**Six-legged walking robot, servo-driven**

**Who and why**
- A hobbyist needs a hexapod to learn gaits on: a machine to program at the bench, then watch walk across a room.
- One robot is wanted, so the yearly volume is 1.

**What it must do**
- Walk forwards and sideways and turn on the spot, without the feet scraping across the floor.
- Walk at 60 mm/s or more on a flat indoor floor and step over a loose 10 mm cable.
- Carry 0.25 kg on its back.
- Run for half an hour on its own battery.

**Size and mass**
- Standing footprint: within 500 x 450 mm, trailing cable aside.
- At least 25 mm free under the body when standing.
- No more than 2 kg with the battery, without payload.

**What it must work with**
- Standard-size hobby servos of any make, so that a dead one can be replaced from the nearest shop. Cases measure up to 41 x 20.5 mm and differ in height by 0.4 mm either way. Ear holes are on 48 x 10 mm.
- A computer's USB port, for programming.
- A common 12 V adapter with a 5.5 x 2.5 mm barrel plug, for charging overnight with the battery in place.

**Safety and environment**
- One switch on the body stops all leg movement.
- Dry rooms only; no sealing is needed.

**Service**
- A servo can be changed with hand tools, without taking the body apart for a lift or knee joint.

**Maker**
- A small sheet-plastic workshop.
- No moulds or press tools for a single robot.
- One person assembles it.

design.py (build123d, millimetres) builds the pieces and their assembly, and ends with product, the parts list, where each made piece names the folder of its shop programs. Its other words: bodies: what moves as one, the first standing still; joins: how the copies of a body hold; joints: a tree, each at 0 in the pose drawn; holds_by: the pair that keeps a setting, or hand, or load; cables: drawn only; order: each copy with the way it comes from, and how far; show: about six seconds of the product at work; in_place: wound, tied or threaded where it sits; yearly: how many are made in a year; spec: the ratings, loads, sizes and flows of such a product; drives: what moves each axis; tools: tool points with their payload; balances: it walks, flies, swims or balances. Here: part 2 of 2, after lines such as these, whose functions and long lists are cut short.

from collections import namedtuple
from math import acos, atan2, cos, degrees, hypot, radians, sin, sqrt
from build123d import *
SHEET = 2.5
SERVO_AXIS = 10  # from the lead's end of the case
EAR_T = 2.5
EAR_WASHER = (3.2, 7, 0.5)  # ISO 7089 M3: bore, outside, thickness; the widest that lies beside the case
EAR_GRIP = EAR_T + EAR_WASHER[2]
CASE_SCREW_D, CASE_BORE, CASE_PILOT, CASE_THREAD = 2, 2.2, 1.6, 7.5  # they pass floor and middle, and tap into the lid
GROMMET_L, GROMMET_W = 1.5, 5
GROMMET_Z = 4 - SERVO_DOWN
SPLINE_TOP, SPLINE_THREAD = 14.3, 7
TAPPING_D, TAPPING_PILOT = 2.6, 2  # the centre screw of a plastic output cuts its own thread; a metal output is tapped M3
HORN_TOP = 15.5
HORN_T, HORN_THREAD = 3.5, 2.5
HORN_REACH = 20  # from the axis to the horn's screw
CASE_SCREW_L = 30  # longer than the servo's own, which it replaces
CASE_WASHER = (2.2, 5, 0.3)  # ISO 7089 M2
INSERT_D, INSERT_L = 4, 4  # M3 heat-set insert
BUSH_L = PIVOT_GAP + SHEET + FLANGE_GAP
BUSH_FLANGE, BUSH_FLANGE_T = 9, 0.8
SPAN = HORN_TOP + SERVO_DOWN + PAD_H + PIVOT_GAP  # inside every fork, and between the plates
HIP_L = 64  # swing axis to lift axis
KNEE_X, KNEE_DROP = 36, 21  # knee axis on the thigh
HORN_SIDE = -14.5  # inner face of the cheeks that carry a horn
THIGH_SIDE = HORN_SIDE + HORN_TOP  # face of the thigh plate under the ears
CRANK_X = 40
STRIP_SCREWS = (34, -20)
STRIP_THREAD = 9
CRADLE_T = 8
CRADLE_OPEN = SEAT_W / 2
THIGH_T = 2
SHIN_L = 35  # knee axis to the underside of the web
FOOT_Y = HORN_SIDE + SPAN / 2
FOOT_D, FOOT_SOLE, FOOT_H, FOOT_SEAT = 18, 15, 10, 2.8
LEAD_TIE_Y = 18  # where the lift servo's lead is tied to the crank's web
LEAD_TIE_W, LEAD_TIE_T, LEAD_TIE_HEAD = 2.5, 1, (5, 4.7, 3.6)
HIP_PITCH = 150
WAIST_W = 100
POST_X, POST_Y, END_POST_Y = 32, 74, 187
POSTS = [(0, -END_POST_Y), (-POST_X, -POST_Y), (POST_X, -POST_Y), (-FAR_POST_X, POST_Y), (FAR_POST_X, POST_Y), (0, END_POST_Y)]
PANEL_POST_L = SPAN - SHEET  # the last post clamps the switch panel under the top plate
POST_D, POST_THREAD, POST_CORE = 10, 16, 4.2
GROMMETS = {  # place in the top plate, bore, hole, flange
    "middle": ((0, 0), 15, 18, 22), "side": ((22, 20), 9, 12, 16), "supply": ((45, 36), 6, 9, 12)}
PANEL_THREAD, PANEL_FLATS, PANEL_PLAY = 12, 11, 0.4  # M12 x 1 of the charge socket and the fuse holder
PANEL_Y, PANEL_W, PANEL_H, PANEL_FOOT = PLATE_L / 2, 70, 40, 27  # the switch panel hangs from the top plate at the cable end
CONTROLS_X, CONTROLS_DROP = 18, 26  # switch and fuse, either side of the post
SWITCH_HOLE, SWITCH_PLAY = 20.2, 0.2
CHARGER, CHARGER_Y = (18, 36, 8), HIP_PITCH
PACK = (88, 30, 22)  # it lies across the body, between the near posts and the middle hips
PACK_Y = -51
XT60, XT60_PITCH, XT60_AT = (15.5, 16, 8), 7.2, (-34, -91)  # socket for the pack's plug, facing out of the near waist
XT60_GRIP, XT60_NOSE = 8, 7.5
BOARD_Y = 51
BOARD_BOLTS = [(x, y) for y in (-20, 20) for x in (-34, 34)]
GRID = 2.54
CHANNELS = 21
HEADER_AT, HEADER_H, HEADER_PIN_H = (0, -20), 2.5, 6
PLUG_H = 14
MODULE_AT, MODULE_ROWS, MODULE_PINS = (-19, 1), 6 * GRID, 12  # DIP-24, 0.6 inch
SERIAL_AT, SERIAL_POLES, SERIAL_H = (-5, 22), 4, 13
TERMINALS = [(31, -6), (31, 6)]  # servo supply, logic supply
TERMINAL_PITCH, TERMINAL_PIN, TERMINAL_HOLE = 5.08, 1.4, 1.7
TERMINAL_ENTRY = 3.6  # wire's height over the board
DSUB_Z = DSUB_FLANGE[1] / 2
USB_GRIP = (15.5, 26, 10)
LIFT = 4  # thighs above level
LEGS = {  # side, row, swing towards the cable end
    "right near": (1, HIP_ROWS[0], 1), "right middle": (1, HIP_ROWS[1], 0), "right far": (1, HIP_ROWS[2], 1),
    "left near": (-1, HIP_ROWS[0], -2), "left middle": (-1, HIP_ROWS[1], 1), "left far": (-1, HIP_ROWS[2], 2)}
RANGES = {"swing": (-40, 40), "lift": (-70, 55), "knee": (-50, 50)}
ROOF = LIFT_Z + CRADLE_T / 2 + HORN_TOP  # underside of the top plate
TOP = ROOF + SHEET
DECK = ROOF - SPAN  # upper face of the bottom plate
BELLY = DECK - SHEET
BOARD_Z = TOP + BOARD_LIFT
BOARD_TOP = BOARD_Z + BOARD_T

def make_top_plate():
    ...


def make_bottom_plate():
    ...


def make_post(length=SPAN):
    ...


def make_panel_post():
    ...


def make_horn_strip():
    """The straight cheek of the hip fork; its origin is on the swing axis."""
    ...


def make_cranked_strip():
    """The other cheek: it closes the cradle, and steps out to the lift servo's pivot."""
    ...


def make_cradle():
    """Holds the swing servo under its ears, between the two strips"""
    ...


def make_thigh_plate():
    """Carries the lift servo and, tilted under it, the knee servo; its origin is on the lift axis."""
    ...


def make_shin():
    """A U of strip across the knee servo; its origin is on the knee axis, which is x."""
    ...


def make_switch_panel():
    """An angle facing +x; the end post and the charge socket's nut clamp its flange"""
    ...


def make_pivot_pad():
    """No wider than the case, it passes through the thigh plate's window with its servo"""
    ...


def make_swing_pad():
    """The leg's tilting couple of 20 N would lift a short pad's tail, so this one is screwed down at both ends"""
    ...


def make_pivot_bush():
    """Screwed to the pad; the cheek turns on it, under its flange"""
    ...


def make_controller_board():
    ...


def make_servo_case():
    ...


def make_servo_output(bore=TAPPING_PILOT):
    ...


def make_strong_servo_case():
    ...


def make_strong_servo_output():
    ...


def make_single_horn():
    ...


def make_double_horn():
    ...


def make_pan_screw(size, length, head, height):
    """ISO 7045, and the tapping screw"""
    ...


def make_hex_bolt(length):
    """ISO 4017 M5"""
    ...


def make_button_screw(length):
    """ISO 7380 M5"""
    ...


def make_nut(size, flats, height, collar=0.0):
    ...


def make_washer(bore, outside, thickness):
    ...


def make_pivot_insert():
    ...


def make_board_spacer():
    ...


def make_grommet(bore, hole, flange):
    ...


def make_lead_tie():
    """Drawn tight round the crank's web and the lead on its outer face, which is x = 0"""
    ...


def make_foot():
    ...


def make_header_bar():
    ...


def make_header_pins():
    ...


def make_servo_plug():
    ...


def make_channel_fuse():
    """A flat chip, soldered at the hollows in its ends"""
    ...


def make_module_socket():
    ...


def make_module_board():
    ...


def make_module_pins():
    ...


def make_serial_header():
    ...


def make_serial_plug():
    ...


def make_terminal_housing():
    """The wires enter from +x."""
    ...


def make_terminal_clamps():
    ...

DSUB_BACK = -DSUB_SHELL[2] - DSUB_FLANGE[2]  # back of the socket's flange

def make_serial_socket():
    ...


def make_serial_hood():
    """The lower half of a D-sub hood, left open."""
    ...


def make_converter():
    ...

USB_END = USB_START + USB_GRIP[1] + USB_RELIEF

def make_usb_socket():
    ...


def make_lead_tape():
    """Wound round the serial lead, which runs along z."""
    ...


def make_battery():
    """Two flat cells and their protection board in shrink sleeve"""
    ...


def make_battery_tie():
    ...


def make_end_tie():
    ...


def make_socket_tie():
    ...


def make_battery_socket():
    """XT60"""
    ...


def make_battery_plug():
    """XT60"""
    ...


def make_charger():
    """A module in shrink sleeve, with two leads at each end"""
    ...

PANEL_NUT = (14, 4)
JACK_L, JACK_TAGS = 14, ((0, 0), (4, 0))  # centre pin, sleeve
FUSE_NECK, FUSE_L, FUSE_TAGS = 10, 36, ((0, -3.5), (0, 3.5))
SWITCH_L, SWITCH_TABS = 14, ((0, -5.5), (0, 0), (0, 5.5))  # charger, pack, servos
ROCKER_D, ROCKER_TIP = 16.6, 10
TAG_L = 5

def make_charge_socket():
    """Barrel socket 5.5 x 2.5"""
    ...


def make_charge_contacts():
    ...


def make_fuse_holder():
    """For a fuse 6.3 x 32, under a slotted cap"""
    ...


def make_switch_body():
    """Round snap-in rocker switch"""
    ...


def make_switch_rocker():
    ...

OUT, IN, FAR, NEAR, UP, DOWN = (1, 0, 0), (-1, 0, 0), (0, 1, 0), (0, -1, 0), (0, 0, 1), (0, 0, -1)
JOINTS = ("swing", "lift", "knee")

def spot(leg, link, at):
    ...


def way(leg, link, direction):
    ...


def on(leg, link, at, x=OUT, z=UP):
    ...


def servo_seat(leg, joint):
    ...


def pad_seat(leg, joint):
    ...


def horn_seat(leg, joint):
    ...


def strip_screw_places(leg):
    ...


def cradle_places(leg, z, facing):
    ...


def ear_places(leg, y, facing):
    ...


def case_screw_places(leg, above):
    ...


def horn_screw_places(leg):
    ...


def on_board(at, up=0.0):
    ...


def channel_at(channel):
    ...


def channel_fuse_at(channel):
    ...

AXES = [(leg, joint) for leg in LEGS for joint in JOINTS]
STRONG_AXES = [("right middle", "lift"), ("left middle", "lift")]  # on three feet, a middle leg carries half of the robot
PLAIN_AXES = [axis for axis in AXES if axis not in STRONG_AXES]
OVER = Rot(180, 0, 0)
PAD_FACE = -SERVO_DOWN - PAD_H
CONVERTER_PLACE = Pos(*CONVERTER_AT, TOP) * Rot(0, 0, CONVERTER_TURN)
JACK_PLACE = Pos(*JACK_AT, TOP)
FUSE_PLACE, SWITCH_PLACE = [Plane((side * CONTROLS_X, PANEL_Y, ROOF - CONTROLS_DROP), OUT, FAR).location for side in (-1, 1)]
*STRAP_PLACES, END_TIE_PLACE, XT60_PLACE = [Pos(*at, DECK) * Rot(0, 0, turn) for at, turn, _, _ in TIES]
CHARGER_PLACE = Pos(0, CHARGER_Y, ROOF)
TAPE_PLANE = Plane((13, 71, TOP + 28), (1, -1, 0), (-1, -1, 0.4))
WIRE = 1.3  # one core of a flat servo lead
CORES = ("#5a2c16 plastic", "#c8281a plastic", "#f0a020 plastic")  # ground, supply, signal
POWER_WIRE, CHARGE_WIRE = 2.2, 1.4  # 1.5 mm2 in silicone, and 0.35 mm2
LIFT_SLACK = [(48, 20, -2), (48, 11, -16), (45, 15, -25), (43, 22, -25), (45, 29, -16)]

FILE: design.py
LOOPS = {
    ("right near", "lift"): [(43, 9, 9), (45, 15, 17), (39, 24, 16), (34, 30, 16), (-2, 45, 1)],
    ("right near", "knee"): ["between", (102, 19, 5), (96, 17, 16), (80, 15, 18), (60, 18, 17), (44, 26, 14), (30, 36, 9), (14, 44, 6), (0, 44, -8), (-14, 42, -14)],
    ("right middle", "lift"): [(42, 8, 12), (43, 8, 23), (56, 0, 27), (57, -18, 24), (53, -32, 24), (40, -37, 18), (2, -32, 12)],
    ("right middle", "knee"): ["between", (103, 22, 7), (97, 15, 21), (85, 11, 41), (63, 10, 66), (29, 14, 76), (-9, 27, 67)],
    ("right far", "lift"): [(43, 9, 8), (43, 10, 19), (56, -3, 30), (68, -5, 35), (80, -14, 36), (73, -22, 40), (53, -12, 29), (34, -20, 27), (10, -54, 29), (-9, -68, 39), (-29, -84, 48)],
    ("right far", "knee"): [(76, 18, -27), (64, -9, -27), (45, -22, -13), (30, -26, 3), (18, -29, 11), (2, -38, 10)],
    ("left near", "lift"): [(43, 10, 3), (36, 5, 12), (39, -11, 16), (29, -22, 14), (-6, -33, 13), (-35, -16, 12)],
    ("left near", "knee"): ["between", (101, 22, 5), (96, 20, 16), (84, 17, 18), (70, 15, 17), (55, 21, 16), (37, 23, 14), (18, 33, 9), (3, 42, -9), (-13, 41, -17)],
    ("left middle", "lift"): [(44, 10, 5), (43, 13, 15), (42, 22, 19), (52, 29, 29), (49, 39, 39), (44, 45, 36), (41, 45, 27), (14, 40, 11)],
    ("left middle", "knee"): [(82, 28, -22), (80, 37, -12), (82, 42, 3), (79, 45, 17), (77, 46, 35), (68, 47, 45), (52, 43, 49), (35, 37, 51), (21, 45, 53), (15, 61, 57), (-1, 60, 59), (-17, 48, 58)],
    ("left far", "lift"): [(43, 10, 4), (40, 6, 12), (45, -18, 21), (60, -28, 15), (64, -42, 15), (46, -50, 23), (15, -63, 43), (-16, -86, 53)],
    ("left far", "knee"): [(79, 19, -26), (74, 6, -25), (75, -8, -20), (78, -20, -5), (81, -30, 13), (70, -25, 21), (60, -14, 23), (49, -11, 19), (35, -17, 14), (18, -28, 11), (0, -38, 9)],
}
SWING_BOW = [(-27, 0, -17), (-33, 14, -14), (-38, 20, -2)]  # the short leads of the middle hips take their slack in a bow
LANE_Z = ROOF - 12  # the leads' way along the body, under the top plate
# Each lead's channel on the header, and how it gets there: through the middle hole (column, row) or the side hole, or over the plate.
WIRING = {
    ("left near", "knee"): (0, "middle", -5, -1), ("left middle", "knee"): (1, "over"), ("left far", "knee"): (2, "middle", -5, 1),
    ("left far", "lift"): (3, "over"), ("left near", "lift"): (4, "middle", -3, -1), ("left middle", "lift"): (5, "middle", -3, 1),
    ("left near", "swing"): (6, "middle", -1, -1), ("left far", "swing"): (7, "middle", -1, 1), ("right near", "swing"): (8, "middle", 1, -1),
    ("left middle", "swing"): (9, "middle", 1, 1), ("right near", "lift"): (10, "middle", 3, -1), ("right middle", "swing"): (11, "middle", 3, 1),
    ("right near", "knee"): (12, "middle", 5, -1), ("right middle", "lift"): (13, "middle", 5, 1), ("right middle", "knee"): (14, "over"),
    ("right far", "lift"): (15, "over"), ("right far", "swing"): (16, "side", -1, 0), ("right far", "knee"): (17, "side", 1, 0),
}
STRONG_CHANNELS = [WIRING[axis][0] for axis in STRONG_AXES]
PLAIN_CHANNELS = [channel for channel in range(CHANNELS) if channel not in STRONG_CHANNELS]  # with the three spare ones


def turned(vector, axis, angle):
    return vector.rotate(Axis((0, 0, 0), axis), angle) if axis.length > 1e-6 else vector


def flat_cable(route, finishes, end_pitch):
    """One cable for each core of a flat lead. route: (body, point, heading, across); heading and across may be None between the ends."""
    points = [Vector(r[1]) for r in route]
    steps = [(b - a).normalized() for a, b in zip(points, points[1:])]
    headings = [Vector(r[2]).normalized() if r[2] else (steps[k - 1] + steps[k]).normalized() for k, r in enumerate(route)]
    across, held = [Vector(route[0][3])], 0
    for k in range(1, len(route)):
        across.append(turned(across[-1], headings[k - 1].cross(headings[k]), headings[k - 1].get_angle(headings[k])))
        if route[k][3]:  # the twist up to here is spread evenly
            goal = Vector(route[k][3])
            twist = degrees(atan2(across[k].cross(goal).dot(headings[k]), across[k].dot(goal)))
            twist = twist if k == len(route) - 1 else (twist + 90) % 180 - 90
            for j in range(held + 1, k + 1):
                across[j] = turned(across[j], headings[j], twist * (j - held) / (k - held))
            held = k
    pitches = [WIRE] * (len(route) - 1) + [end_pitch]
    return [{"d": WIRE, "finish": finish,
             "through": [[r[0], p + a * (pitch * (core - (len(finishes) - 1) / 2)), h] for r, p, h, a, pitch in zip(route, points, headings, across, pitches)]}
            for core, finish in enumerate(finishes)]


def servo_lead(leg, joint):
    side, row, _ = LEGS[leg]
    seat = Plane(servo_seat(leg, joint))
    hip, thigh = f"{leg} hip", f"{leg} thigh"
    route = [(hip if joint == "swing" else thigh, seat.from_local_coords((SERVO_AXIS + GROMMET_L, 0, GROMMET_Z)), seat.x_dir, seat.y_dir)]
    if joint == "lift":
        route += [(hip if k else thigh, spot(leg, "hip", point), None, None) for k, point in enumerate(LIFT_SLACK)]
        route += [(hip, spot(leg, "hip", (CRANK_X + SHEET + WIRE / 2, LEAD_TIE_Y + end * LEAD_TIE_W / 2, 0)), way(leg, "hip", NEAR), UP) for end in (1, -1)]
    for point in LOOPS.get((leg, joint), []):
        if point == "between":
            y = THIGH_SIDE - GROMMET_Z
            route += [(thigh, spot(leg, "knee", (-18, y, 6.5)), way(leg, "knee", UP), None),
                      (thigh, spot(leg, "knee", (-12, y, 12)), way(leg, "knee", (1, 0, -0.1)), way(leg, "knee", FAR)),
                      (thigh, spot(leg, "knee", (-2, y, 11.1)), way(leg, "knee", OUT), way(leg, "knee", FAR))]
        else:
            body = "frame" if point[0] < CRANK_X - 15 else hip if joint == "lift" or point[0] < HIP_L - 10 else thigh
            route.append((body, spot(leg, "hip", point), None, None))
    channel, kind, *slot = WIRING[leg, joint]
    x, y = channel_at(channel)
    plug = Vector(x, BOARD_Y + y, BOARD_TOP + HEADER_H + PLUG_H)
    if kind == "over":
        route.append(("frame", plug + (route[-1][1] - plug).normalized() * 3 + Vector(0, 0, 8), None, None))
    else:
        hole = Vector(*GROMMETS[kind][0]) + Vector(slot[0], slot[1] * 2.6, 0)
        if joint == "swing":
            route += [("frame", spot(leg, "mount", point), None, None) for point in SWING_BOW[:3 if row == 0 else 1]]
        if row:  # along the middle of the body, inside the posts
            end, lane = row / HIP_PITCH, side * 6 + 2 * slot[0]
            route += [("frame", (lane, y * end, LANE_Z), None, None) for y in (95, 55)]
        elif joint == "lift":
            route.append(("frame", (side * 28, route[-1][1].Y * 0.85, LANE_Z), None, None))
        approach = Vector(route[-1][1]) - hole
        route += [("frame", hole + Vector(approach.X, approach.Y).normalized() * 7 + Vector(0, 0, LANE_Z), None, None),
                  ("frame", hole + Vector(0, 0, ROOF - 1), UP, FAR), ("frame", hole + Vector(0, 0, TOP + 6), UP, FAR)]
        reach, arch = plug - hole, (10 if kind == "side" else 14 + 4 * (channel % 3))
        spread = 0.9 if reach.X < -10 else 0.25  # the leads to the left end fan out early
        route += [("frame", (hole.X + reach.X * spread, hole.Y + reach.Y * 0.1, plug.Z + arch * 0.3), None, None),
                  ("frame", (hole.X + reach.X * (0.55 + 0.6 * spread), hole.Y + reach.Y * 0.55, plug.Z + arch), (reach.X * (1 - spread), reach.Y, 0), None)]
    return flat_cable(route + [("frame", plug, DOWN, FAR)], CORES, GRID)


def at_place(place, point):
    return (place * Pos(*point)).position


def serial_lead():
    start, end = at_place(CONVERTER_PLACE, (0, DSUB_BACK - 4.2, DSUB_Z)), on_board(SERIAL_AT, SERIAL_H).position

    def free(*points):
        return [("frame", (x, y, TOP + z), None, None) for x, y, z in points]
    route = [("frame", start, NEAR, OUT), *free((20, 93, 17), (19, 81, 24)), ("frame", TAPE_PLANE.origin, TAPE_PLANE.z_dir, TAPE_PLANE.x_dir),
             *free((-2, 63, 33), (-11, 67, 35), (-8, 73, 29)), ("frame", end, DOWN, OUT)]
    return flat_cable(route, (*CORES[:2], "#e87818 plastic", CORES[2]), GRID)


def wire(start, leaving, between, end, arriving, finish="black plastic", size=POWER_WIRE):
    return {"d": size, "finish": finish, "through": [["frame", start, leaving], *[["frame", p] for p in between], ["frame", end, arriving]]}


def supply_wires():
    pack_plus, pack_minus = [(-PACK[0] / 2, PACK_Y - y, DECK + PACK[2] / 3) for y in (11.5, 8)]
    plug_plus, plug_minus, socket_plus, socket_minus = [
        at_place(XT60_PLACE, (side * XT60_PITCH / 2, y, XT60[2] / 2)) for y in (-XT60[1] / 2 - XT60_GRIP, XT60[1] / 2) for side in (-1, 1)]
    fuse_out, fuse_in = [at_place(FUSE_PLACE, (x, y, -FUSE_L - TAG_L)) for x, y in FUSE_TAGS]
    switch_off, switch_in, switch_on = [at_place(SWITCH_PLACE, (x, y, -SWITCH_L - TAG_L)) for x, y in SWITCH_TABS]
    pin, sleeve = [at_place(JACK_PLACE, (x, y - 1.1, 1.5 - JACK_L - TAG_L)) for x, y in JACK_TAGS]
    in_plus, in_minus, out_plus, out_minus = [at_place(CHARGER_PLACE, (x, end * CHARGER[1] / 2, -CHARGER[2] / 2)) for x, end in ((-6, 1), (-2, 1), (3, -1), (-3, -1))]
    (x, y), low, level = GROMMETS["supply"][0], DECK + 5, ROOF - CONTROLS_DROP
    beside, over = -WAIST_W / 2, DECK + PACK[2] + 6  # the waist's edge, and a height that clears the pack

    def to_terminal(terminal, pole, dx, dy):
        end = on_board((terminal[0] + 2, terminal[1] + pole * TERMINAL_PITCH / 2), TERMINAL_ENTRY).position
        rise = [(x - 7 + dx, y + 6 + 2 * dy, LANE_Z - 4), (x + dx, y + dy, ROOF - 2), (x + dx, y + dy, TOP + 1)]
        return [*rise, (x - 2 + dx, end.Y - 3, end.Z - 1)], end, IN

    def across_pack(lane):
        return [(lane - 4, -82 - lane / 2, low + 6), (lane, -70, over - 2), (lane, PACK_Y, over), (lane, -30, over - 3), (lane, 0, low + 10)]
    plus_way, *plus = to_terminal(TERMINALS[0], 1, -1.2, 0.8)
    minus_way, *minus = to_terminal(TERMINALS[0], -1, 0, -1.5)
    charge_way, *charge = to_terminal(TERMINALS[1], -1, 1.2, 0.8)
    return [
        # The pack's leads lie in a free bow beside the waist, which lets the plug be drawn straight out.
        wire(pack_plus, IN, [(beside - 7, -66, low + 2), (beside - 12, -76, low + 1), (beside - 8, -85, low)], plug_plus, OUT, "red plastic"),
        wire(pack_minus, IN, [(beside - 9, -63, low + 2), (beside - 16, -77, low + 1), (beside - 11, -91, low)], plug_minus, OUT),
        wire(socket_plus, OUT, [*across_pack(-4), (-6, 50, low + 4), (-6, 110, low + 4), (-14, 146, level - 4)], fuse_in, FAR, "red plastic"),
        wire(fuse_out, NEAR, [(-14, 155, level + 4), (-3, 152, level + 3), (10, 160, level + 1), (17, 174, level)], switch_in, FAR, "red plastic"),
        wire(switch_on, NEAR, [(14, 168, level - 7), (6, 145, low + 6), (8, 100, low + 6), (13, 64, low + 12), *plus_way], *plus, "red plastic"),
        wire(socket_minus, OUT, [*across_pack(4), (8, 24, low + 10), (22, 38, low + 14), *minus_way], *minus),
        wire(pin, NEAR, [(-19, 183, level + 14), (-9, 176, level + 21)], in_plus, NEAR, "red plastic", CHARGE_WIRE),
        wire(sleeve, NEAR, [(-14, 183, level + 13), (-5, 176, level + 19)], in_minus, NEAR, size=CHARGE_WIRE),
        wire(out_plus, NEAR, [(4, 123, level + 13), (6, 132, level + 4), (9, 145, level + 5), (12, 158, level + 8), (17, 175, level + 6)], switch_off, FAR, "red plastic"),
        wire(out_minus, NEAR, [(-2, 116, level + 16), (2, 100, level + 6), (12, 66, level + 5), *charge_way], *charge),
    ]


def usb_cable():
    start = at_place(CONVERTER_PLACE, (0, USB_END, USB_GRIP[2] / 2))
    trail = [(7, 233, 100), (8, 262, 104), (13, 286, 100), (16, 304, 82), (19, 319, 55), (27, 343, 28), (36, 369, 14), (45, 408, 8), (50, 444, 8), (56, 483, 6)]
    return wire(start, FAR, trail, (78, 535, 3), (0.4, 1, 0), "#6c6a74 plastic", 3.5)


if __name__ == "__main__":
    servo_case, servo_output, single_horn, double_horn = make_servo_case(), make_servo_output(), make_single_horn(), make_double_horn()
    strong_case, strong_output, insert = make_strong_servo_case(), make_strong_servo_output(), make_pivot_insert()
    post, cradle, horn_strip, cranked_strip = make_post(), make_cradle(), make_horn_strip(), make_cranked_strip()
    thigh_plate, shin, foot = make_thigh_plate(), make_shin(), make_foot()
    swing_pad, pad, bush = make_swing_pad(), make_pivot_pad(), make_pivot_bush()
    horn_screw, tapping_screw = make_pan_screw(HORN_THREAD, 6, 5, 2.1), make_pan_screw(TAPPING_D, 10, 4.9, 2.1)
    m3x8, m3x10, m3x16, m3x18 = [make_pan_screw(3, length, 5.6, 2.4) for length in (8, 10, 16, 18)]
    case_screw, case_washer, ear_washer = make_pan_screw(CASE_SCREW_D, CASE_SCREW_L, 3.8, 1.6), make_washer(*CASE_WASHER), make_washer(*EAR_WASHER)
    m5x14, m5x16, lock_nut, panel_nut = make_button_screw(14), make_hex_bolt(16), make_nut(3, 5.5, 2.4, 1.6), make_nut(PANEL_THREAD, *PANEL_NUT)
    spacer, servo_plug, tie, lead_tie = make_board_spacer(), make_servo_plug(), make_battery_tie(), make_lead_tie()
    grommet = {name: Pos(*at, ROOF + SHEET / 2) * make_grommet(*sizes) for name, (at, *sizes) in GROMMETS.items()}
    channel_fuse, terminal_housing, terminal_clamps = make_channel_fuse(), make_terminal_housing(), make_terminal_clamps()
    assembly = Compound(children=[
        Pos(0, 0, BELLY) * make_bottom_plate(),  # Bottom plate-1
        Pos(0, 0, ROOF) * make_top_plate(),  # Top plate-1
        *[Pos(x, y, DECK) * post for x, y in POSTS[:-1]],  # Post
        Pos(*POSTS[-1], DECK) * make_panel_post(),  # Panel post-1
        *[Pos(x, y, BELLY) * OVER * m5x14 for x, y in POSTS],  # Bottom bolt
        *[Pos(x, y, TOP) * m5x16 for x, y in POSTS],  # Top bolt
        *[on(leg, "hip", (0, 0, 0), OUT, FAR) * cradle for leg in LEGS],  # Cradle
        *[on(leg, "hip", (0, HORN_SIDE - SHEET, 0), OUT, FAR) * horn_strip for leg in LEGS],  # Horn strip
        *[on(leg, "hip", (0, 0, 0), OUT, FAR) * cranked_strip for leg in LEGS],  # Cranked strip
        *[place * m3x10 for leg in LEGS for place in strip_screw_places(leg)],  # Strip screw
        *[on(leg, "thigh", (0, THIGH_SIDE + THIGH_T / 2, 0)) * thigh_plate for leg in LEGS],  # Thigh plate
        *[on(leg, "shin", (0, 0, 0), FAR, UP) * shin for leg in LEGS],  # Shin
        *[on(leg, "shin", (0, FOOT_Y, -SHIN_L)) * foot for leg in LEGS],  # Foot
        *[on(leg, "shin", (0, FOOT_Y, -SHIN_L - FOOT_SEAT), OUT, DOWN) * m3x10 for leg in LEGS],  # Foot screw
        *[on(leg, "shin", (0, FOOT_Y, SHEET - SHIN_L)) * lock_nut for leg in LEGS],  # Foot nut
        *[servo_seat(*axis) * servo_case for axis in PLAIN_AXES],  # Servo case
        *[horn_seat(*axis) * servo_output for axis in PLAIN_AXES],  # Servo output
        *[servo_seat(*axis) * strong_case for axis in STRONG_AXES],  # Strong servo case
        *[horn_seat(*axis) * strong_output for axis in STRONG_AXES],  # Strong servo output
        *[horn_seat(leg, "swing") * double_horn for leg in LEGS],  # Double horn
        *[horn_seat(leg, joint) * single_horn for leg in LEGS for joint in JOINTS[1:]],  # Single horn
        *[horn_seat(*axis) * Pos(0, 0, HORN_TOP + SHEET) * tapping_screw for axis in PLAIN_AXES],  # Centre screw
        *[horn_seat(*axis) * Pos(0, 0, HORN_TOP + SHEET) * m3x10 for axis in STRONG_AXES],  # Strong centre screw
        *[place * horn_screw for leg in LEGS for place in horn_screw_places(leg)],  # Horn screw
        *[place * m3x18 for leg in LEGS for place in cradle_places(leg, CRADLE_T / 2 + EAR_GRIP, UP)],  # Cradle bolt
        *[place * ear_washer for leg in LEGS for place in cradle_places(leg, CRADLE_T / 2 + EAR_T, UP) + cradle_places(leg, -CRADLE_T / 2, DOWN)],  # Cradle washer
        *[place * lock_nut for leg in LEGS for place in cradle_places(leg, -CRADLE_T / 2 - EAR_WASHER[2], DOWN)],  # Cradle nut
        *[place * m3x10 for leg in LEGS for place in ear_places(leg, THIGH_SIDE - EAR_GRIP, NEAR)],  # Ear screw
        *[place * ear_washer for leg in LEGS for place in ear_places(leg, THIGH_SIDE - EAR_T, NEAR)],  # Ear washer
        *[place * lock_nut for leg in LEGS for place in ear_places(leg, THIGH_SIDE + THIGH_T, FAR)],  # Ear nut
        *[pad_seat(leg, "swing") * swing_pad for leg in LEGS],  # Swing pad
        *[pad_seat(leg, joint) * pad for leg in LEGS for joint in JOINTS[1:]],  # Pivot pad
        *[place * case_washer for leg in LEGS for place in case_screw_places(leg, 0)],  # Case washer
        *[place * case_screw for leg in LEGS for place in case_screw_places(leg, CASE_WASHER[2])],  # Case screw
        *[servo_seat(*axis) * Pos(0, 0, PAD_FACE) * OVER * insert for axis in AXES],  # Pivot insert
        *[servo_seat(*axis) * Pos(0, 0, PAD_FACE - BUSH_L) * bush for axis in AXES],  # Pivot bush
        *[servo_seat(*axis) * Pos(0, 0, PAD_FACE - BUSH_L - BUSH_FLANGE_T) * OVER * m3x8 for axis in AXES],  # Pivot screw
        *[on(leg, "hip", (CRANK_X + SHEET, LEAD_TIE_Y, 0)) * lead_tie for leg in LEGS],  # Lead tie
        Pos(0, BOARD_Y, BOARD_Z) * make_controller_board(),  # Controller board-1
        *[Pos(x, BOARD_Y + y, TOP) * spacer for x, y in BOARD_BOLTS],  # Board spacer
        *[on_board(at) * m3x16 for at in BOARD_BOLTS],  # Board bolt
        *[Pos(x, BOARD_Y + y, ROOF) * OVER * lock_nut for x, y in BOARD_BOLTS],  # Board nut
        on_board(HEADER_AT) * make_header_bar(),  # Header bar-1
        on_board(HEADER_AT) * make_header_pins(),  # Header pins-1
        *[on_board(channel_at(WIRING[axis][0]), HEADER_H) * servo_plug for axis in AXES],  # Servo plug
        *[on_board(channel_fuse_at(channel)) * channel_fuse for channel in PLAIN_CHANNELS],  # Channel fuse
        *[on_board(channel_fuse_at(channel)) * channel_fuse for channel in STRONG_CHANNELS],  # Strong channel fuse
        on_board(MODULE_AT) * make_module_socket(),  # Module socket-1
        on_board(MODULE_AT) * make_module_board(),  # Module board-1
        on_board(MODULE_AT) * make_module_pins(),  # Module pins-1
        on_board(SERIAL_AT) * make_serial_header(),  # Serial header-1
        on_board(SERIAL_AT) * make_serial_plug(),  # Serial plug-1
        *[on_board(at) * terminal_housing for at in TERMINALS],  # Terminal housing
        *[on_board(at) * terminal_clamps for at in TERMINALS],  # Terminal clamps
        CONVERTER_PLACE * make_serial_hood(),  # Serial hood-1
        CONVERTER_PLACE * make_serial_socket(),  # Serial socket-1
        CONVERTER_PLACE * make_converter(),  # Converter-1
        CONVERTER_PLACE * make_usb_socket(),  # USB socket-1
        TAPE_PLANE.location * make_lead_tape(),  # Lead tape-1
        Pos(0, PACK_Y, DECK) * make_battery(),  # Battery-1
        *[place * tie for place in STRAP_PLACES],  # Battery tie
        END_TIE_PLACE * make_end_tie(),  # End tie-1
        XT60_PLACE * make_battery_plug(),  # Battery plug-1
        XT60_PLACE * make_battery_socket(),  # Battery socket-1
        XT60_PLACE * make_socket_tie(),  # Socket tie-1
        CHARGER_PLACE * make_charger(),  # Charger-1
        grommet["middle"],  # Middle grommet-1
        grommet["side"],  # Side grommet-1
        grommet["supply"],  # Supply grommet-1
        Pos(0, PANEL_Y, ROOF) * Rot(0, 0, 90) * OVER * make_switch_panel(),  # Switch panel-1
        JACK_PLACE * make_charge_socket(),  # Charge socket-1
        JACK_PLACE * make_charge_contacts(),  # Charge contacts-1
        FUSE_PLACE * make_fuse_holder(),  # Fuse holder-1
        *[place * Pos(0, 0, -grip) * OVER * panel_nut for place, grip in ((JACK_PLACE, 2 * SHEET), (FUSE_PLACE, SHEET))],  # Panel nut
        SWITCH_PLACE * make_switch_body(),  # Switch body-1
        SWITCH_PLACE * make_switch_rocker(),  # Switch rocker-1
    ])


# ======== Product

# Stall torque (N m), stall current (A) and speed (degrees a second) at 6 V
Servo = namedtuple("Servo", "torque amps speed")
PLAIN, STRONG = Servo(0.64, 1, 375), Servo(1.5, 2, 350)
SERVOS = {axis: STRONG if axis in STRONG_AXES else PLAIN for axis in AXES}
SERVO = f"hobby servo standard 38 g, plastic gears, {PLAIN.torque} N m, 6 V {PLAIN.amps} A (4.8 to 7.2 V)"
STRONG_SERVO = f"hobby servo standard 56 g, metal gears, {STRONG.torque} N m, 6 V {STRONG.amps} A (4.8 to 7.2 V)"
BLACK = "black plastic"
PER_LEG = {"Strip screw": 4, "Single horn": 2, "Horn screw": 4, "Cradle bolt": 2, "Cradle washer": 4, "Cradle nut": 2, "Ear screw": 4, "Ear washer": 4, "Ear nut": 4,
           "Pivot pad": 2, **dict.fromkeys(("Pivot insert", "Pivot bush", "Pivot screw"), 3), **dict.fromkeys(("Case washer", "Case screw"), 6)}


def of(leg, piece, *which):
    """The names of that leg's copies of a piece: all, or those numbered from 0 from the body outward."""
    if piece in ("Servo case", "Servo output", "Centre screw"):
        axes = [(leg, JOINTS[k]) for k in which]
        return [f"Strong {piece.lower()}-{STRONG_AXES.index(axis) + 1}" if axis in STRONG_AXES else f"{piece}-{PLAIN_AXES.index(axis) + 1}" for axis in axes]
    count = PER_LEG.get(piece, 1)
    return [f"{piece}-{list(LEGS).index(leg) * count + k + 1}" for k in which or range(count)]


def copies(piece, count):
    return [f"{piece}-{k + 1}" for k in range(count)]


def pad_of(leg, joint):
    return of(leg, "Pivot pad", joint - 1) if joint else of(leg, "Swing pad")


def on_pad(leg, piece, joint):
    return of(leg, piece, 2 * joint, 2 * joint + 1)


def case_side(leg, joint):
    pivot = [name for piece in ("Servo case", "Pivot insert", "Pivot bush", "Pivot screw") for name in of(leg, piece, joint)]
    return pad_of(leg, joint) + pivot + on_pad(leg, "Case washer", joint) + on_pad(leg, "Case screw", joint)


def horn_side(leg, joint):
    arm = of(leg, "Single horn", joint - 1) + of(leg, "Horn screw", joint + 1) if joint else of(leg, "Double horn") + of(leg, "Horn screw", 0, 1)
    return of(leg, "Servo output", joint) + of(leg, "Centre screw", joint) + arm


def leg_bodies(leg):
    def every(*pieces):
        return [name for piece in pieces for name in of(leg, piece)]
    return {f"{leg} hip": every("Cradle", "Cradle bolt", "Cradle washer", "Cradle nut", "Horn strip", "Cranked strip", "Strip screw", "Lead tie") + case_side(leg, 0) + horn_side(leg, 1),
            f"{leg} thigh": every("Thigh plate", "Ear screw", "Ear washer", "Ear nut") + case_side(leg, 1) + case_side(leg, 2),
            f"{leg} shin": every("Shin", "Foot", "Foot screw", "Foot nut") + horn_side(leg, 2)}


def leg_joints(leg):
    """Positive is towards the cable end, up, and outward, on both sides."""
    links = ("frame", f"{leg} hip", f"{leg} thigh", f"{leg} shin")
    return [{"name": f"{leg} {joint}", "type": "hinge", "on": links[k], "moves": links[k + 1], "range": RANGES[joint],
             "at": servo_seat(leg, joint).position, "axis": Plane(servo_seat(leg, joint)).z_dir * LEGS[leg][0]} for k, joint in enumerate(JOINTS)]


def leg_drives(leg):
    return [{"joint": f"{leg} {joint}", "by": of(leg, "Servo case", k) + of(leg, "Servo output", k), "brake": False,
             "rated": round(SERVOS[leg, joint].torque / 3, 2), "peak": SERVOS[leg, joint].torque, "speed": SERVOS[leg, joint].speed} for k, joint in enumerate(JOINTS)]


def put(names, direction=None, travel=30):
    return {"put": names, "from": direction, "travel": travel} if direction else {"put": names}


def leg_steps(leg):
    near, far, inward = (way(leg, "hip", d) for d in (NEAR, FAR, IN))

    def servo(k, below, direction):
        """The pad is screwed on first; the servo goes into its seat with it, and comes out with it."""
        group = f"{leg} {JOINTS[k]} servo"
        return [{"group": group, "steps": [
            put(pad_of(leg, k)), put(of(leg, "Pivot insert", k), below), put(of(leg, "Servo case", k) + of(leg, "Servo output", k), -Vector(below)),
            put(on_pad(leg, "Case washer", k), below), put(on_pad(leg, "Case screw", k), below, 40)]}, put([f"@{group}"], direction, 50)]

    def close_joint(k):
        return [put(of(leg, "Centre screw", k) + of(leg, "Horn screw", k + 1), near), put(of(leg, "Pivot bush", k), far), put(of(leg, "Pivot screw", k), far)]
    return [
        {"group": f"{leg} shin", "steps": [put(of(leg, "Shin")), put(of(leg, "Foot"), DOWN), put(of(leg, "Foot screw"), DOWN), put(of(leg, "Foot nut"), UP)]},
        {"group": f"{leg} fork", "steps": [
            put(of(leg, "Cradle")), *servo(0, DOWN, far), put(of(leg, "Cradle washer", 0, 1), UP), put(of(leg, "Cradle bolt"), UP),
            put(of(leg, "Cradle washer", 2, 3), DOWN), put(of(leg, "Cradle nut"), DOWN),
            put(of(leg, "Horn strip"), near), put(of(leg, "Strip screw", 0, 1), near), put(of(leg, "Cranked strip"), far), put(of(leg, "Strip screw", 2, 3), far)]},
        {"group": f"{leg} leg", "steps": [
            put(of(leg, "Thigh plate")), *servo(1, far, near), *servo(2, far, near),
            put(of(leg, "Ear washer"), near), put(of(leg, "Ear screw"), near), put(of(leg, "Ear nut"), far), put(of(leg, "Single horn"), near),
            put([f"@{leg} shin"], DOWN, 60), *close_joint(2), put([f"@{leg} fork"], inward, 50), *close_joint(1),
            {"put": of(leg, "Lead tie"), "in_place": "tied"}]},
    ]


def foot_at(leg, along, up, inward=0):
    """The leg's three angles, with its sole moved so far towards the cable end, upward and towards the body."""
    thigh, shin = hypot(KNEE_X, KNEE_DROP), SHIN_L + FOOT_H
    sole = spot(leg, "shin", (0, FOOT_Y, -shin)) - spot(leg, "mount", (0, 0, 0)) + Vector(-LEGS[leg][0] * inward, along, up)
    reach = sqrt(sole.X ** 2 + sole.Y ** 2 - FOOT_Y ** 2)
    swing = degrees(atan2(sole.Y, abs(sole.X)) - atan2(FOOT_Y, reach)) - LEGS[leg][2]
    out, chord = reach - HIP_L, hypot(reach - HIP_L, sole.Z)
    slope = atan2(sole.Z, out) + acos((thigh ** 2 + chord ** 2 - shin ** 2) / (2 * thigh * chord))
    lift = degrees(slope + atan2(KNEE_DROP, KNEE_X)) - LIFT
    knee = degrees(atan2(out - thigh * cos(slope), thigh * sin(slope) - sole.Z)) - lift
    return {f"{leg} {joint}": round(angle, 1) for joint, angle in zip(JOINTS, (swing, lift, knee))}


def gait(stride=64, step=22, rise=12, tuck=20):
    """Tripod gait, towards the near end: three feet push along straight lines while three step. The robot leaves its crouch for it:
    it rises, and draws its feet in by tuck, which shortens their levers. Then it sets its feet out again, and sinks."""
    first = ("right near", "left middle", "right far")
    cycle = [(0, 1), (-0.25, 0.7), (-0.5, 0), (-0.25, 0), (0, 0), (0.25, 0), (0.5, 0), (0.25, 0.7)]  # in strides and steps

    def pose(one, other):
        return {joint: angle for leg in LEGS for joint, angle in foot_at(leg, *(one if leg in first else other)).items()}

    def eighth(k):
        along, up = cycle[k % len(cycle)]
        return along * stride, up * step - rise, tuck
    wide, close, lifted = (0, -rise, 0), (0, -rise, tuck), (0, step - rise, tuck / 2)
    start = [(wide, wide), (wide, lifted), (wide, close), (eighth(0), close)]
    walk = [(eighth(k + 1), eighth(k + 1 + len(cycle) // 2)) for k in range(2 * len(cycle))]
    stop = [(wide, close), (wide, lifted), (wide, wide)]
    return [*[{"move": pose(*feet), "seconds": 0.25} for feet in start], *[{"move": pose(*feet), "seconds": 0.225, "steady": True} for feet in walk],
            *[{"move": pose(*feet), "seconds": 0.25} for feet in stop],
            *[{"move": pose((0, up), (0, up)), "seconds": seconds} for up, seconds in ((step, 0.8), (0, 0.5))]]


def made(folder, material="ABS", finish=BLACK, **more):
    return {"folder": folder, "material": material, "finish": finish, **more}


def bought(name, material, finish, grams, **more):
    return {"bought": name, "material": material, "finish": finish, "grams": grams, **more}


def thread(size, pitch, z0, z1, male=False, x=0):
    return {"male": male, "d": size, "pitch": pitch, "from": [x, 0, z0], "to": [x, 0, z1]}


def post_piece(folder, length):
    return made(folder, "acetal (POM)", threads=[thread(5, 0.8, 0, POST_THREAD), thread(5, 0.8, length - POST_THREAD, length)])


def horn_piece(arms, grams):
    return bought(f"servo horn, aluminium, {arms} x {HORN_REACH} mm, tapped M2.5, 25 teeth", "aluminium", "black paint", grams,
                  threads=[thread(HORN_THREAD, 0.45, HORN_TOP - HORN_T, HORN_TOP, x=x) for x in (HORN_REACH, -HORN_REACH)[:arms]])


def grommet_piece(name, grams):
    _, bore, hole, _ = GROMMETS[name]
    return bought(f"open rubber grommet, bore {bore}, for a hole of {hole} in sheet {SHEET}", "rubber", "black rubber", grams)


PACK_TIES = [*copies("Battery tie", 2), "End tie-1"]
CHANNEL_FUSE_COPIES = [*copies("Channel fuse", len(PLAIN_CHANNELS)), *copies("Strong channel fuse", len(STRONG_CHANNELS))]
GROMMET_COPIES = [f"{name.capitalize()} grommet-1" for name in GROMMETS]
HEADER = "pin header 3x21, 2.54 mm pitch, straight, 3 A a pin"
MODULE = "BASIC microcontroller module, 24 pins, 5 V 40 mA"
TERMINAL = "grey screw terminal for a board, 2 poles, 5.08 mm, 24 A"
DSUB = "D-sub socket, 9 poles, solder cups, in a half hood"
JACK = "charging socket for a barrel plug 5.5 x 2.5, two tags, M12, 5 A"

SWITCH = f"snap-in rocker switch with a key rib and short tabs, changeover, hole {SWITCH_HOLE}, 12 V 20 A"

product = {
    "name": "Hexabot, a servo-driven hexapod walking robot",
    "yearly": 1,
    "balances": True,
    "pieces": {
        "Bottom plate": made("bottom_plate"),
        "Top plate": made("top_plate"),
        "Post": post_piece("post", SPAN),
        "Panel post": post_piece("panel_post", PANEL_POST_L),
        "Cradle": made("cradle", threads=[thread(3, 0.5, z, z + STRIP_THREAD, x=x) for x in STRIP_SCREWS for z in (HORN_SIDE, CRADLE_OPEN - STRIP_THREAD)]),
        "Horn strip": made("horn_strip"),
        "Cranked strip": made("cranked_strip"),
        "Thigh plate": made("thigh_plate", "aluminium 5052-H32", "black paint"),
        "Shin": made("shin"),
        "Switch panel": made("switch_panel"),
        "Swing pad": made("swing_pad"),
        "Pivot pad": made("pivot_pad"),
        "Pivot bush": made("pivot_bush", "brass C360", "brass"),
        "Controller board": made("controller_board", "FR4", "#1c6b3a plastic"),
        "Servo case": bought(SERVO, "ABS", BLACK, 36.8),
        "Servo output": bought(SERVO, "pa6", BLACK, 1.2),
        "Strong servo case": bought(STRONG_SERVO, "ABS", BLACK, 54.3),
        "Strong servo output": bought(STRONG_SERVO, "brass", "brass", 1.7, threads=[thread(3, 0.5, SPLINE_TOP - SPLINE_THREAD, SPLINE_TOP)]),
        "Double horn": horn_piece(2, 3.2),
        "Single horn": horn_piece(1, 1.8),
        "Foot": bought("pale rubber foot 18 x 10, screw hole 3.4, washer moulded in", "rubber", "#dcdad2 rubber", 2.8),
        # Machine screws that meet no lock nut carry a nylon locking patch, as liquid locker cracks ABS; they are listed plain
        "Bottom bolt": {"bought": "ISO7380 M5x14"},
        "Top bolt": {"bought": "ISO4017 M5x16"},
        "Board bolt": {"bought": "ISO7045 M3x16"},
        "Centre screw": {"bought": f"TAPPING {TAPPING_D}x10", "finish": "blackened steel"},
        "Strong centre screw": {"bought": "ISO7045 M3x10", "finish": "blackened steel"},
        "Pivot insert": {"bought": f"INSERT M3x{INSERT_L}"},
        "Pivot screw": {"bought": "ISO7045 M3x8", "finish": "blackened steel"},
        "Horn screw": {"bought": "ISO7045 M2.5x6", "finish": "blackened steel"},
        "Case screw": {"bought": f"TAPPING {CASE_SCREW_D}x{CASE_SCREW_L}", "finish": "blackened steel"},
        "Case washer": {"bought": "ISO7089 M2", "finish": "blackened steel"},
        # Ear screws and cradle bolts: 0.2 N m above the lock nut's running torque, which is 330 N and 15 MPa under the washer (22.7 mm2);
        #   by friction each holds 66 N, against 13 N at stall, and 31 N on a strong servo
        "Cradle bolt": {"bought": "ISO7045 M3x18", "finish": "blackened steel"},
        **{name: {"bought": "ISO7089 M3", "finish": "blackened steel"} for name in ("Cradle washer", "Ear washer")},
        **{name: {"bought": "ISO7045 M3x10"} for name in ("Strip screw", "Ear screw", "Foot screw")},
        **{name: {"bought": "ISO10511 M3"} for name in ("Cradle nut", "Ear nut", "Foot nut", "Board nut")},
        "Middle grommet": grommet_piece("middle", 1),
        "Side grommet": grommet_piece("side", 0.6),
        "Supply grommet": grommet_piece("supply", 0.4),
        "Board spacer": bought("round spacer M3 x 5, bore 3.2, outside 6, nylon", "pa6", BLACK, 0.1),
        "Header bar": bought(HEADER, "pa6", BLACK, 1.2),
        "Header pins": bought(HEADER, "brass", "gold", 2.5),
        "Servo plug": bought("servo plug, 3 poles, 2.54 mm, 3 A", "pa6", BLACK, 0.4),  # supply is the middle pole: turned round, it does no harm
        "Channel fuse": bought("resettable chip fuse 4.5 x 3.2, 8 V, holds 1.1 A, trips at 2.2 A, for shorts up to 40 A", "FR4", BLACK, 0.05),
        "Strong channel fuse": bought("resettable chip fuse 4.5 x 3.2, 8 V, holds 1.5 A, trips at 3 A, for shorts up to 40 A", "FR4", BLACK, 0.05),
        "Module socket": bought("IC socket DIP-24, 15.24 mm", "pa6", BLACK, 2),
        "Module board": bought(MODULE, "FR4", "#c9a03c plastic", 2.5),
        "Module pins": bought(MODULE, "brass", "tin", 1),
        "Serial header": bought("keyed pin header, 4 poles, 2.54 mm", "pa6", "#ddd8c8 plastic", 0.5),
        "Serial plug": bought("keyed crimp plug, 4 poles, 2.54 mm", "pa6", "#ddd8c8 plastic", 0.6),
        "Terminal housing": bought(TERMINAL, "pa6", "#c4c6c4 plastic", 0.5),
        "Terminal clamps": bought(TERMINAL, "brass", "tin", 1.2),
        "Serial hood": bought(DSUB, "ABS", "#4f9be0 plastic", 2.5),
        "Serial socket": bought(DSUB, "steel", "nickel", 4.5),
        "Converter": bought("USB to RS-232 converter, D-sub 9 plug to USB-A plug, 5 V 20 mA", "steel", "nickel", 12),
        "USB socket": bought("USB-A socket, moulded on a 3.5 mm extension cable", "PVC", BLACK, 6),
        "Lead tape": bought("insulating tape, PVC, 5 wide", "PVC", BLACK, 0.1, flexible=True),
        "Battery": bought("LiFePO4 battery pack, 2 cells, 6.4 V 2.1 Ah, 25 A, with balancing protection board, thermistor and leads", "PVC", BLACK, 118),
        "Battery tie": bought("hook-and-loop strap 10 x 150", "pa66", BLACK, 0.7, flexible=True),
        "End tie": bought("hook-and-loop strap 10 x 300", "pa66", BLACK, 1.4, flexible=True),
        "Socket tie": bought("releasable cable tie 3.6 x 100, nylon, 80 N", "pa66", BLACK, 0.4, flexible=True),
        "Lead tie": bought("cable tie 2.5 x 100, nylon, 80 N", "pa66", BLACK, 0.3, flexible=True),
        "Battery plug": bought("XT60 plug, 2 poles, keyed, 30 A", "pa6", "yellow plastic", 3.3),
        "Battery socket": bought("XT60 socket, 2 poles, keyed, 30 A", "pa6", "yellow plastic", 3.4),
        "Charger": bought("charger module for 2 LiFePO4 cells, 9 to 24 V in, 7.2 V 0.5 A out, with blocking diode and leads", "PVC", BLACK, 6),
        "Charge socket": bought(JACK, "pa6", BLACK, 2, threads=[thread(PANEL_THREAD, 1, -JACK_L, 0, True)]),
        "Charge contacts": bought(JACK, "brass", "nickel", 0.5),
        "Fuse holder": bought("panel fuse holder 6.3 x 32, M12, 30 A, with fuse F 15 A", "pa6", BLACK, 9, threads=[thread(PANEL_THREAD, 1, -FUSE_NECK, 0, True)]),
        "Panel nut": bought("panel nut M12 x 1", "brass", "nickel", 2, threads=[thread(PANEL_THREAD, 1, 0, PANEL_NUT[1])]),
        "Switch body": bought(SWITCH, "pa6", BLACK, 4.1),
        "Switch rocker": bought(SWITCH, "pc", BLACK, 1.6),
    },
    "bodies": {"frame": ["Bottom plate-1", "Top plate-1", *[name for leg in LEGS for name in horn_side(leg, 0)]],
               **{body: names for leg in LEGS for body, names in leg_bodies(leg).items()},
               "rocker": ["Switch rocker-1"]},
    "joins": [
        *[[*pad_of(leg, k), *of(leg, "Pivot insert", k), "press"] for leg in LEGS for k in range(len(JOINTS))],
        *[[*of(leg, "Lead tie"), *of(leg, "Cranked strip"), "tie"] for leg in LEGS],
        ["Charger-1", "Top plate-1", "glue"],  # by adhesive tape
        *[[part, "Controller board-1", "solder"] for part in ("Header pins-1", "Module socket-1", "Serial header-1", *copies("Terminal clamps", 2), *CHANNEL_FUSE_COPIES)],
        ["Module board-1", "Module pins-1", "solder"],
        *[[plug, "Header pins-1", "press"] for plug in copies("Servo plug", len(AXES))],
        ["Module pins-1", "Module socket-1", "press"], ["Serial plug-1", "Serial header-1", "press"], ["Battery plug-1", "Battery socket-1", "press"],
        ["Serial socket-1", "Converter-1", "press"], ["USB socket-1", "Converter-1", "press"],
        ["Serial hood-1", "Top plate-1", "rests"], ["USB socket-1", "Top plate-1", "rests"],  # the converter lies loose, and comes off for walking far
        *[[tie, held, "tie"] for tie in PACK_TIES for held in ("Battery-1", "Bottom plate-1")],
        *[["Socket tie-1", held, "tie"] for held in ("Battery socket-1", "Bottom plate-1")],
        *[[name, "Top plate-1", "snap"] for name in GROMMET_COPIES],
        ["Switch body-1", "Switch panel-1", "snap"],
    ],
    "joints": [*[joint for leg in LEGS for joint in leg_joints(leg)],
               {"name": "switch", "type": "hinge", "on": "frame", "moves": "rocker", "at": SWITCH_PLACE.position, "axis": IN,
                "range": [0, 2 * ROCKER_TIP], "holds_by": ["Switch rocker-1", "Switch body-1"]}],
    # A hobby servo is sold by its stall torque; "rated" is taken as a third of it
    "drives": [drive for leg in LEGS for drive in leg_drives(leg)],
    "tools": [{"on": "Top plate-1", "at": [0, -POST_Y / 2, TOP], "payload_kg": 0.25}],
    # Servo rail: 6.4 V pack, XT60, fuse, rocker switch (the stop: it cuts every drive), 1.5 mm2 wires, servo terminal, copper pours,
    #   a resettable fuse for each channel, middle row
    #   of the header; ground returns by the outer row. All 18 servos at stall are 20 A at 6 V, and each part of this path bears that, or its own servo's share;
    #   but the 15 A fuse and the strong servos' own fuses do so only for a short time.
    #   Behind about 0.07 ohm in all, the rail stands at 6.1 V walking (4 A), 5.7 V at 10 A, and 5.2 V with every servo stalled (17 A).
    #   The fast 15 A fuse should pass that surge (to be tested), and clears a shorted servo lead (40 A) in about half a second, before its 0.33 mm2 cores pass 160 C.
    #   The channel's own fuse trips sooner, and in a partial short too. It adds up to 0.2 ohm for a plain servo, and 0.1 ohm for a strong one.
    #   The pack's own board cuts it off when it is hot (a long jam), empty or overcharged.
    # Logic rail, 5 V, 60 mA: the board's low-drop regulator, fed through a diode from the servo rail; together they lose 0.43 V. With every servo
    #   stalled it keeps 4.8 V, and 4.4 V on a nearly empty pack (6 V), above the module's reset at 4.2 V; 330 uF behind the diode bridge a dip for 8 ms.
    #   It supplies the pulse controller and the BASIC module, which talk over I2C. The logic terminal's plus is for a bench supply.
    # Each servo has its own bridge and potentiometer; its flat lead brings ground, supply and pulses from the channel in WIRING.
    # Charging, 0.5 A, from any adapter of 9 to 24 V: charge socket, charger, the switch's off side, fuse, pack; back by the logic terminal's ground.
    #   So the charger never feeds the servos, and its diode keeps the socket's pin dead.
    # The converter takes 5 V from the USB cable, and reaches the module by the serial lead.
    "cables": [*[core for axis in AXES for core in servo_lead(*axis)], *serial_lead(), *supply_wires(), usb_cable()],
    "order": [
        *[step for leg in LEGS for step in leg_steps(leg)],
        {"group": "controller", "steps": [
            put(["Controller board-1"]), put(CHANNEL_FUSE_COPIES, UP), put(["Header bar-1", "Header pins-1"], UP), put(["Module socket-1", "Serial header-1"], UP),
            *[put([housing, clamps], UP) for housing, clamps in zip(copies("Terminal housing", 2), copies("Terminal clamps", 2))],
            put(["Module board-1", "Module pins-1"], UP)]},
        {"group": "bottom", "steps": [
            put(["Bottom plate-1"]), put(["Battery-1"], UP), {"put": copies("Battery tie", 2), "in_place": "tied"}, {"put": ["End tie-1"], "in_place": "tied"}]},
        {"group": "converter", "steps": [
            put(["Converter-1"]), put(["Serial socket-1", "Serial hood-1"], Plane(CONVERTER_PLACE).y_dir * -1), put(["USB socket-1"], Plane(CONVERTER_PLACE).y_dir)]},
        # The body is built on the top plate, which carries all the wiring; that is done while it is open.
        put(["Top plate-1"]), put(copies("Double horn", len(LEGS)), DOWN), put([name for leg in LEGS for name in of(leg, "Horn screw", 0, 1)], UP),
        put(["Switch panel-1"], DOWN), put(["Charge socket-1", "Charge contacts-1"], UP), put(["Panel nut-1"], DOWN),
        put(["Switch body-1", "Switch rocker-1"], FAR), put(["Fuse holder-1"], FAR, 50), put(["Panel nut-2"], NEAR, 50), put(["Charger-1"], DOWN),
        put([*copies("Post", len(POSTS) - 1), "Panel post-1"], DOWN), put(copies("Top bolt", len(POSTS)), UP),
        *[put([name], UP) for name in GROMMET_COPIES], put(copies("Board spacer", 4), UP),
        put(["@controller"], UP), put(copies("Board bolt", 4), UP), put(copies("Board nut", 4), DOWN),
        # Each leg's spline finds its horn, and the centre screw holds the leg square until the bottom plate comes.
        *[step for leg in LEGS for step in (put([f"@{leg} leg"], DOWN, 90), put(of(leg, "Centre screw", 0), UP))],
        *[put([plug], UP) for plug in copies("Servo plug", len(AXES))],
        put(["@bottom"], DOWN, 90), put(copies("Bottom bolt", len(POSTS)), DOWN),
        *[put([name for leg in LEGS for name in of(leg, piece, 0)], DOWN, 15) for piece in ("Pivot bush", "Pivot screw")],
        # The pack is plugged in last. Unplugged, and with its straps opened, it slides out at either side.
        put(["Battery socket-1"], IN, 40), {"put": ["Socket tie-1"], "in_place": "tied"},
        put(["@converter"], UP), put(["Serial plug-1"], UP), {"put": ["Lead tape-1"], "in_place": "wound"}, put(["Battery plug-1"], IN, XT60_NOSE + 2),
    ],
    "show": gait(),
    "spec": {"size": [None, 400, None], "grams": 1500,
             "volts": 6.4, "watts": 26, "run_hours": 0.5,
             "loads": [{"on": foot, "newtons": newtons, "way": direction} for foot, newtons, direction in (("Foot-1", 9.5, UP), ("Foot-2", 9.5, UP), ("Foot-2", 6.3, FAR))]},
}
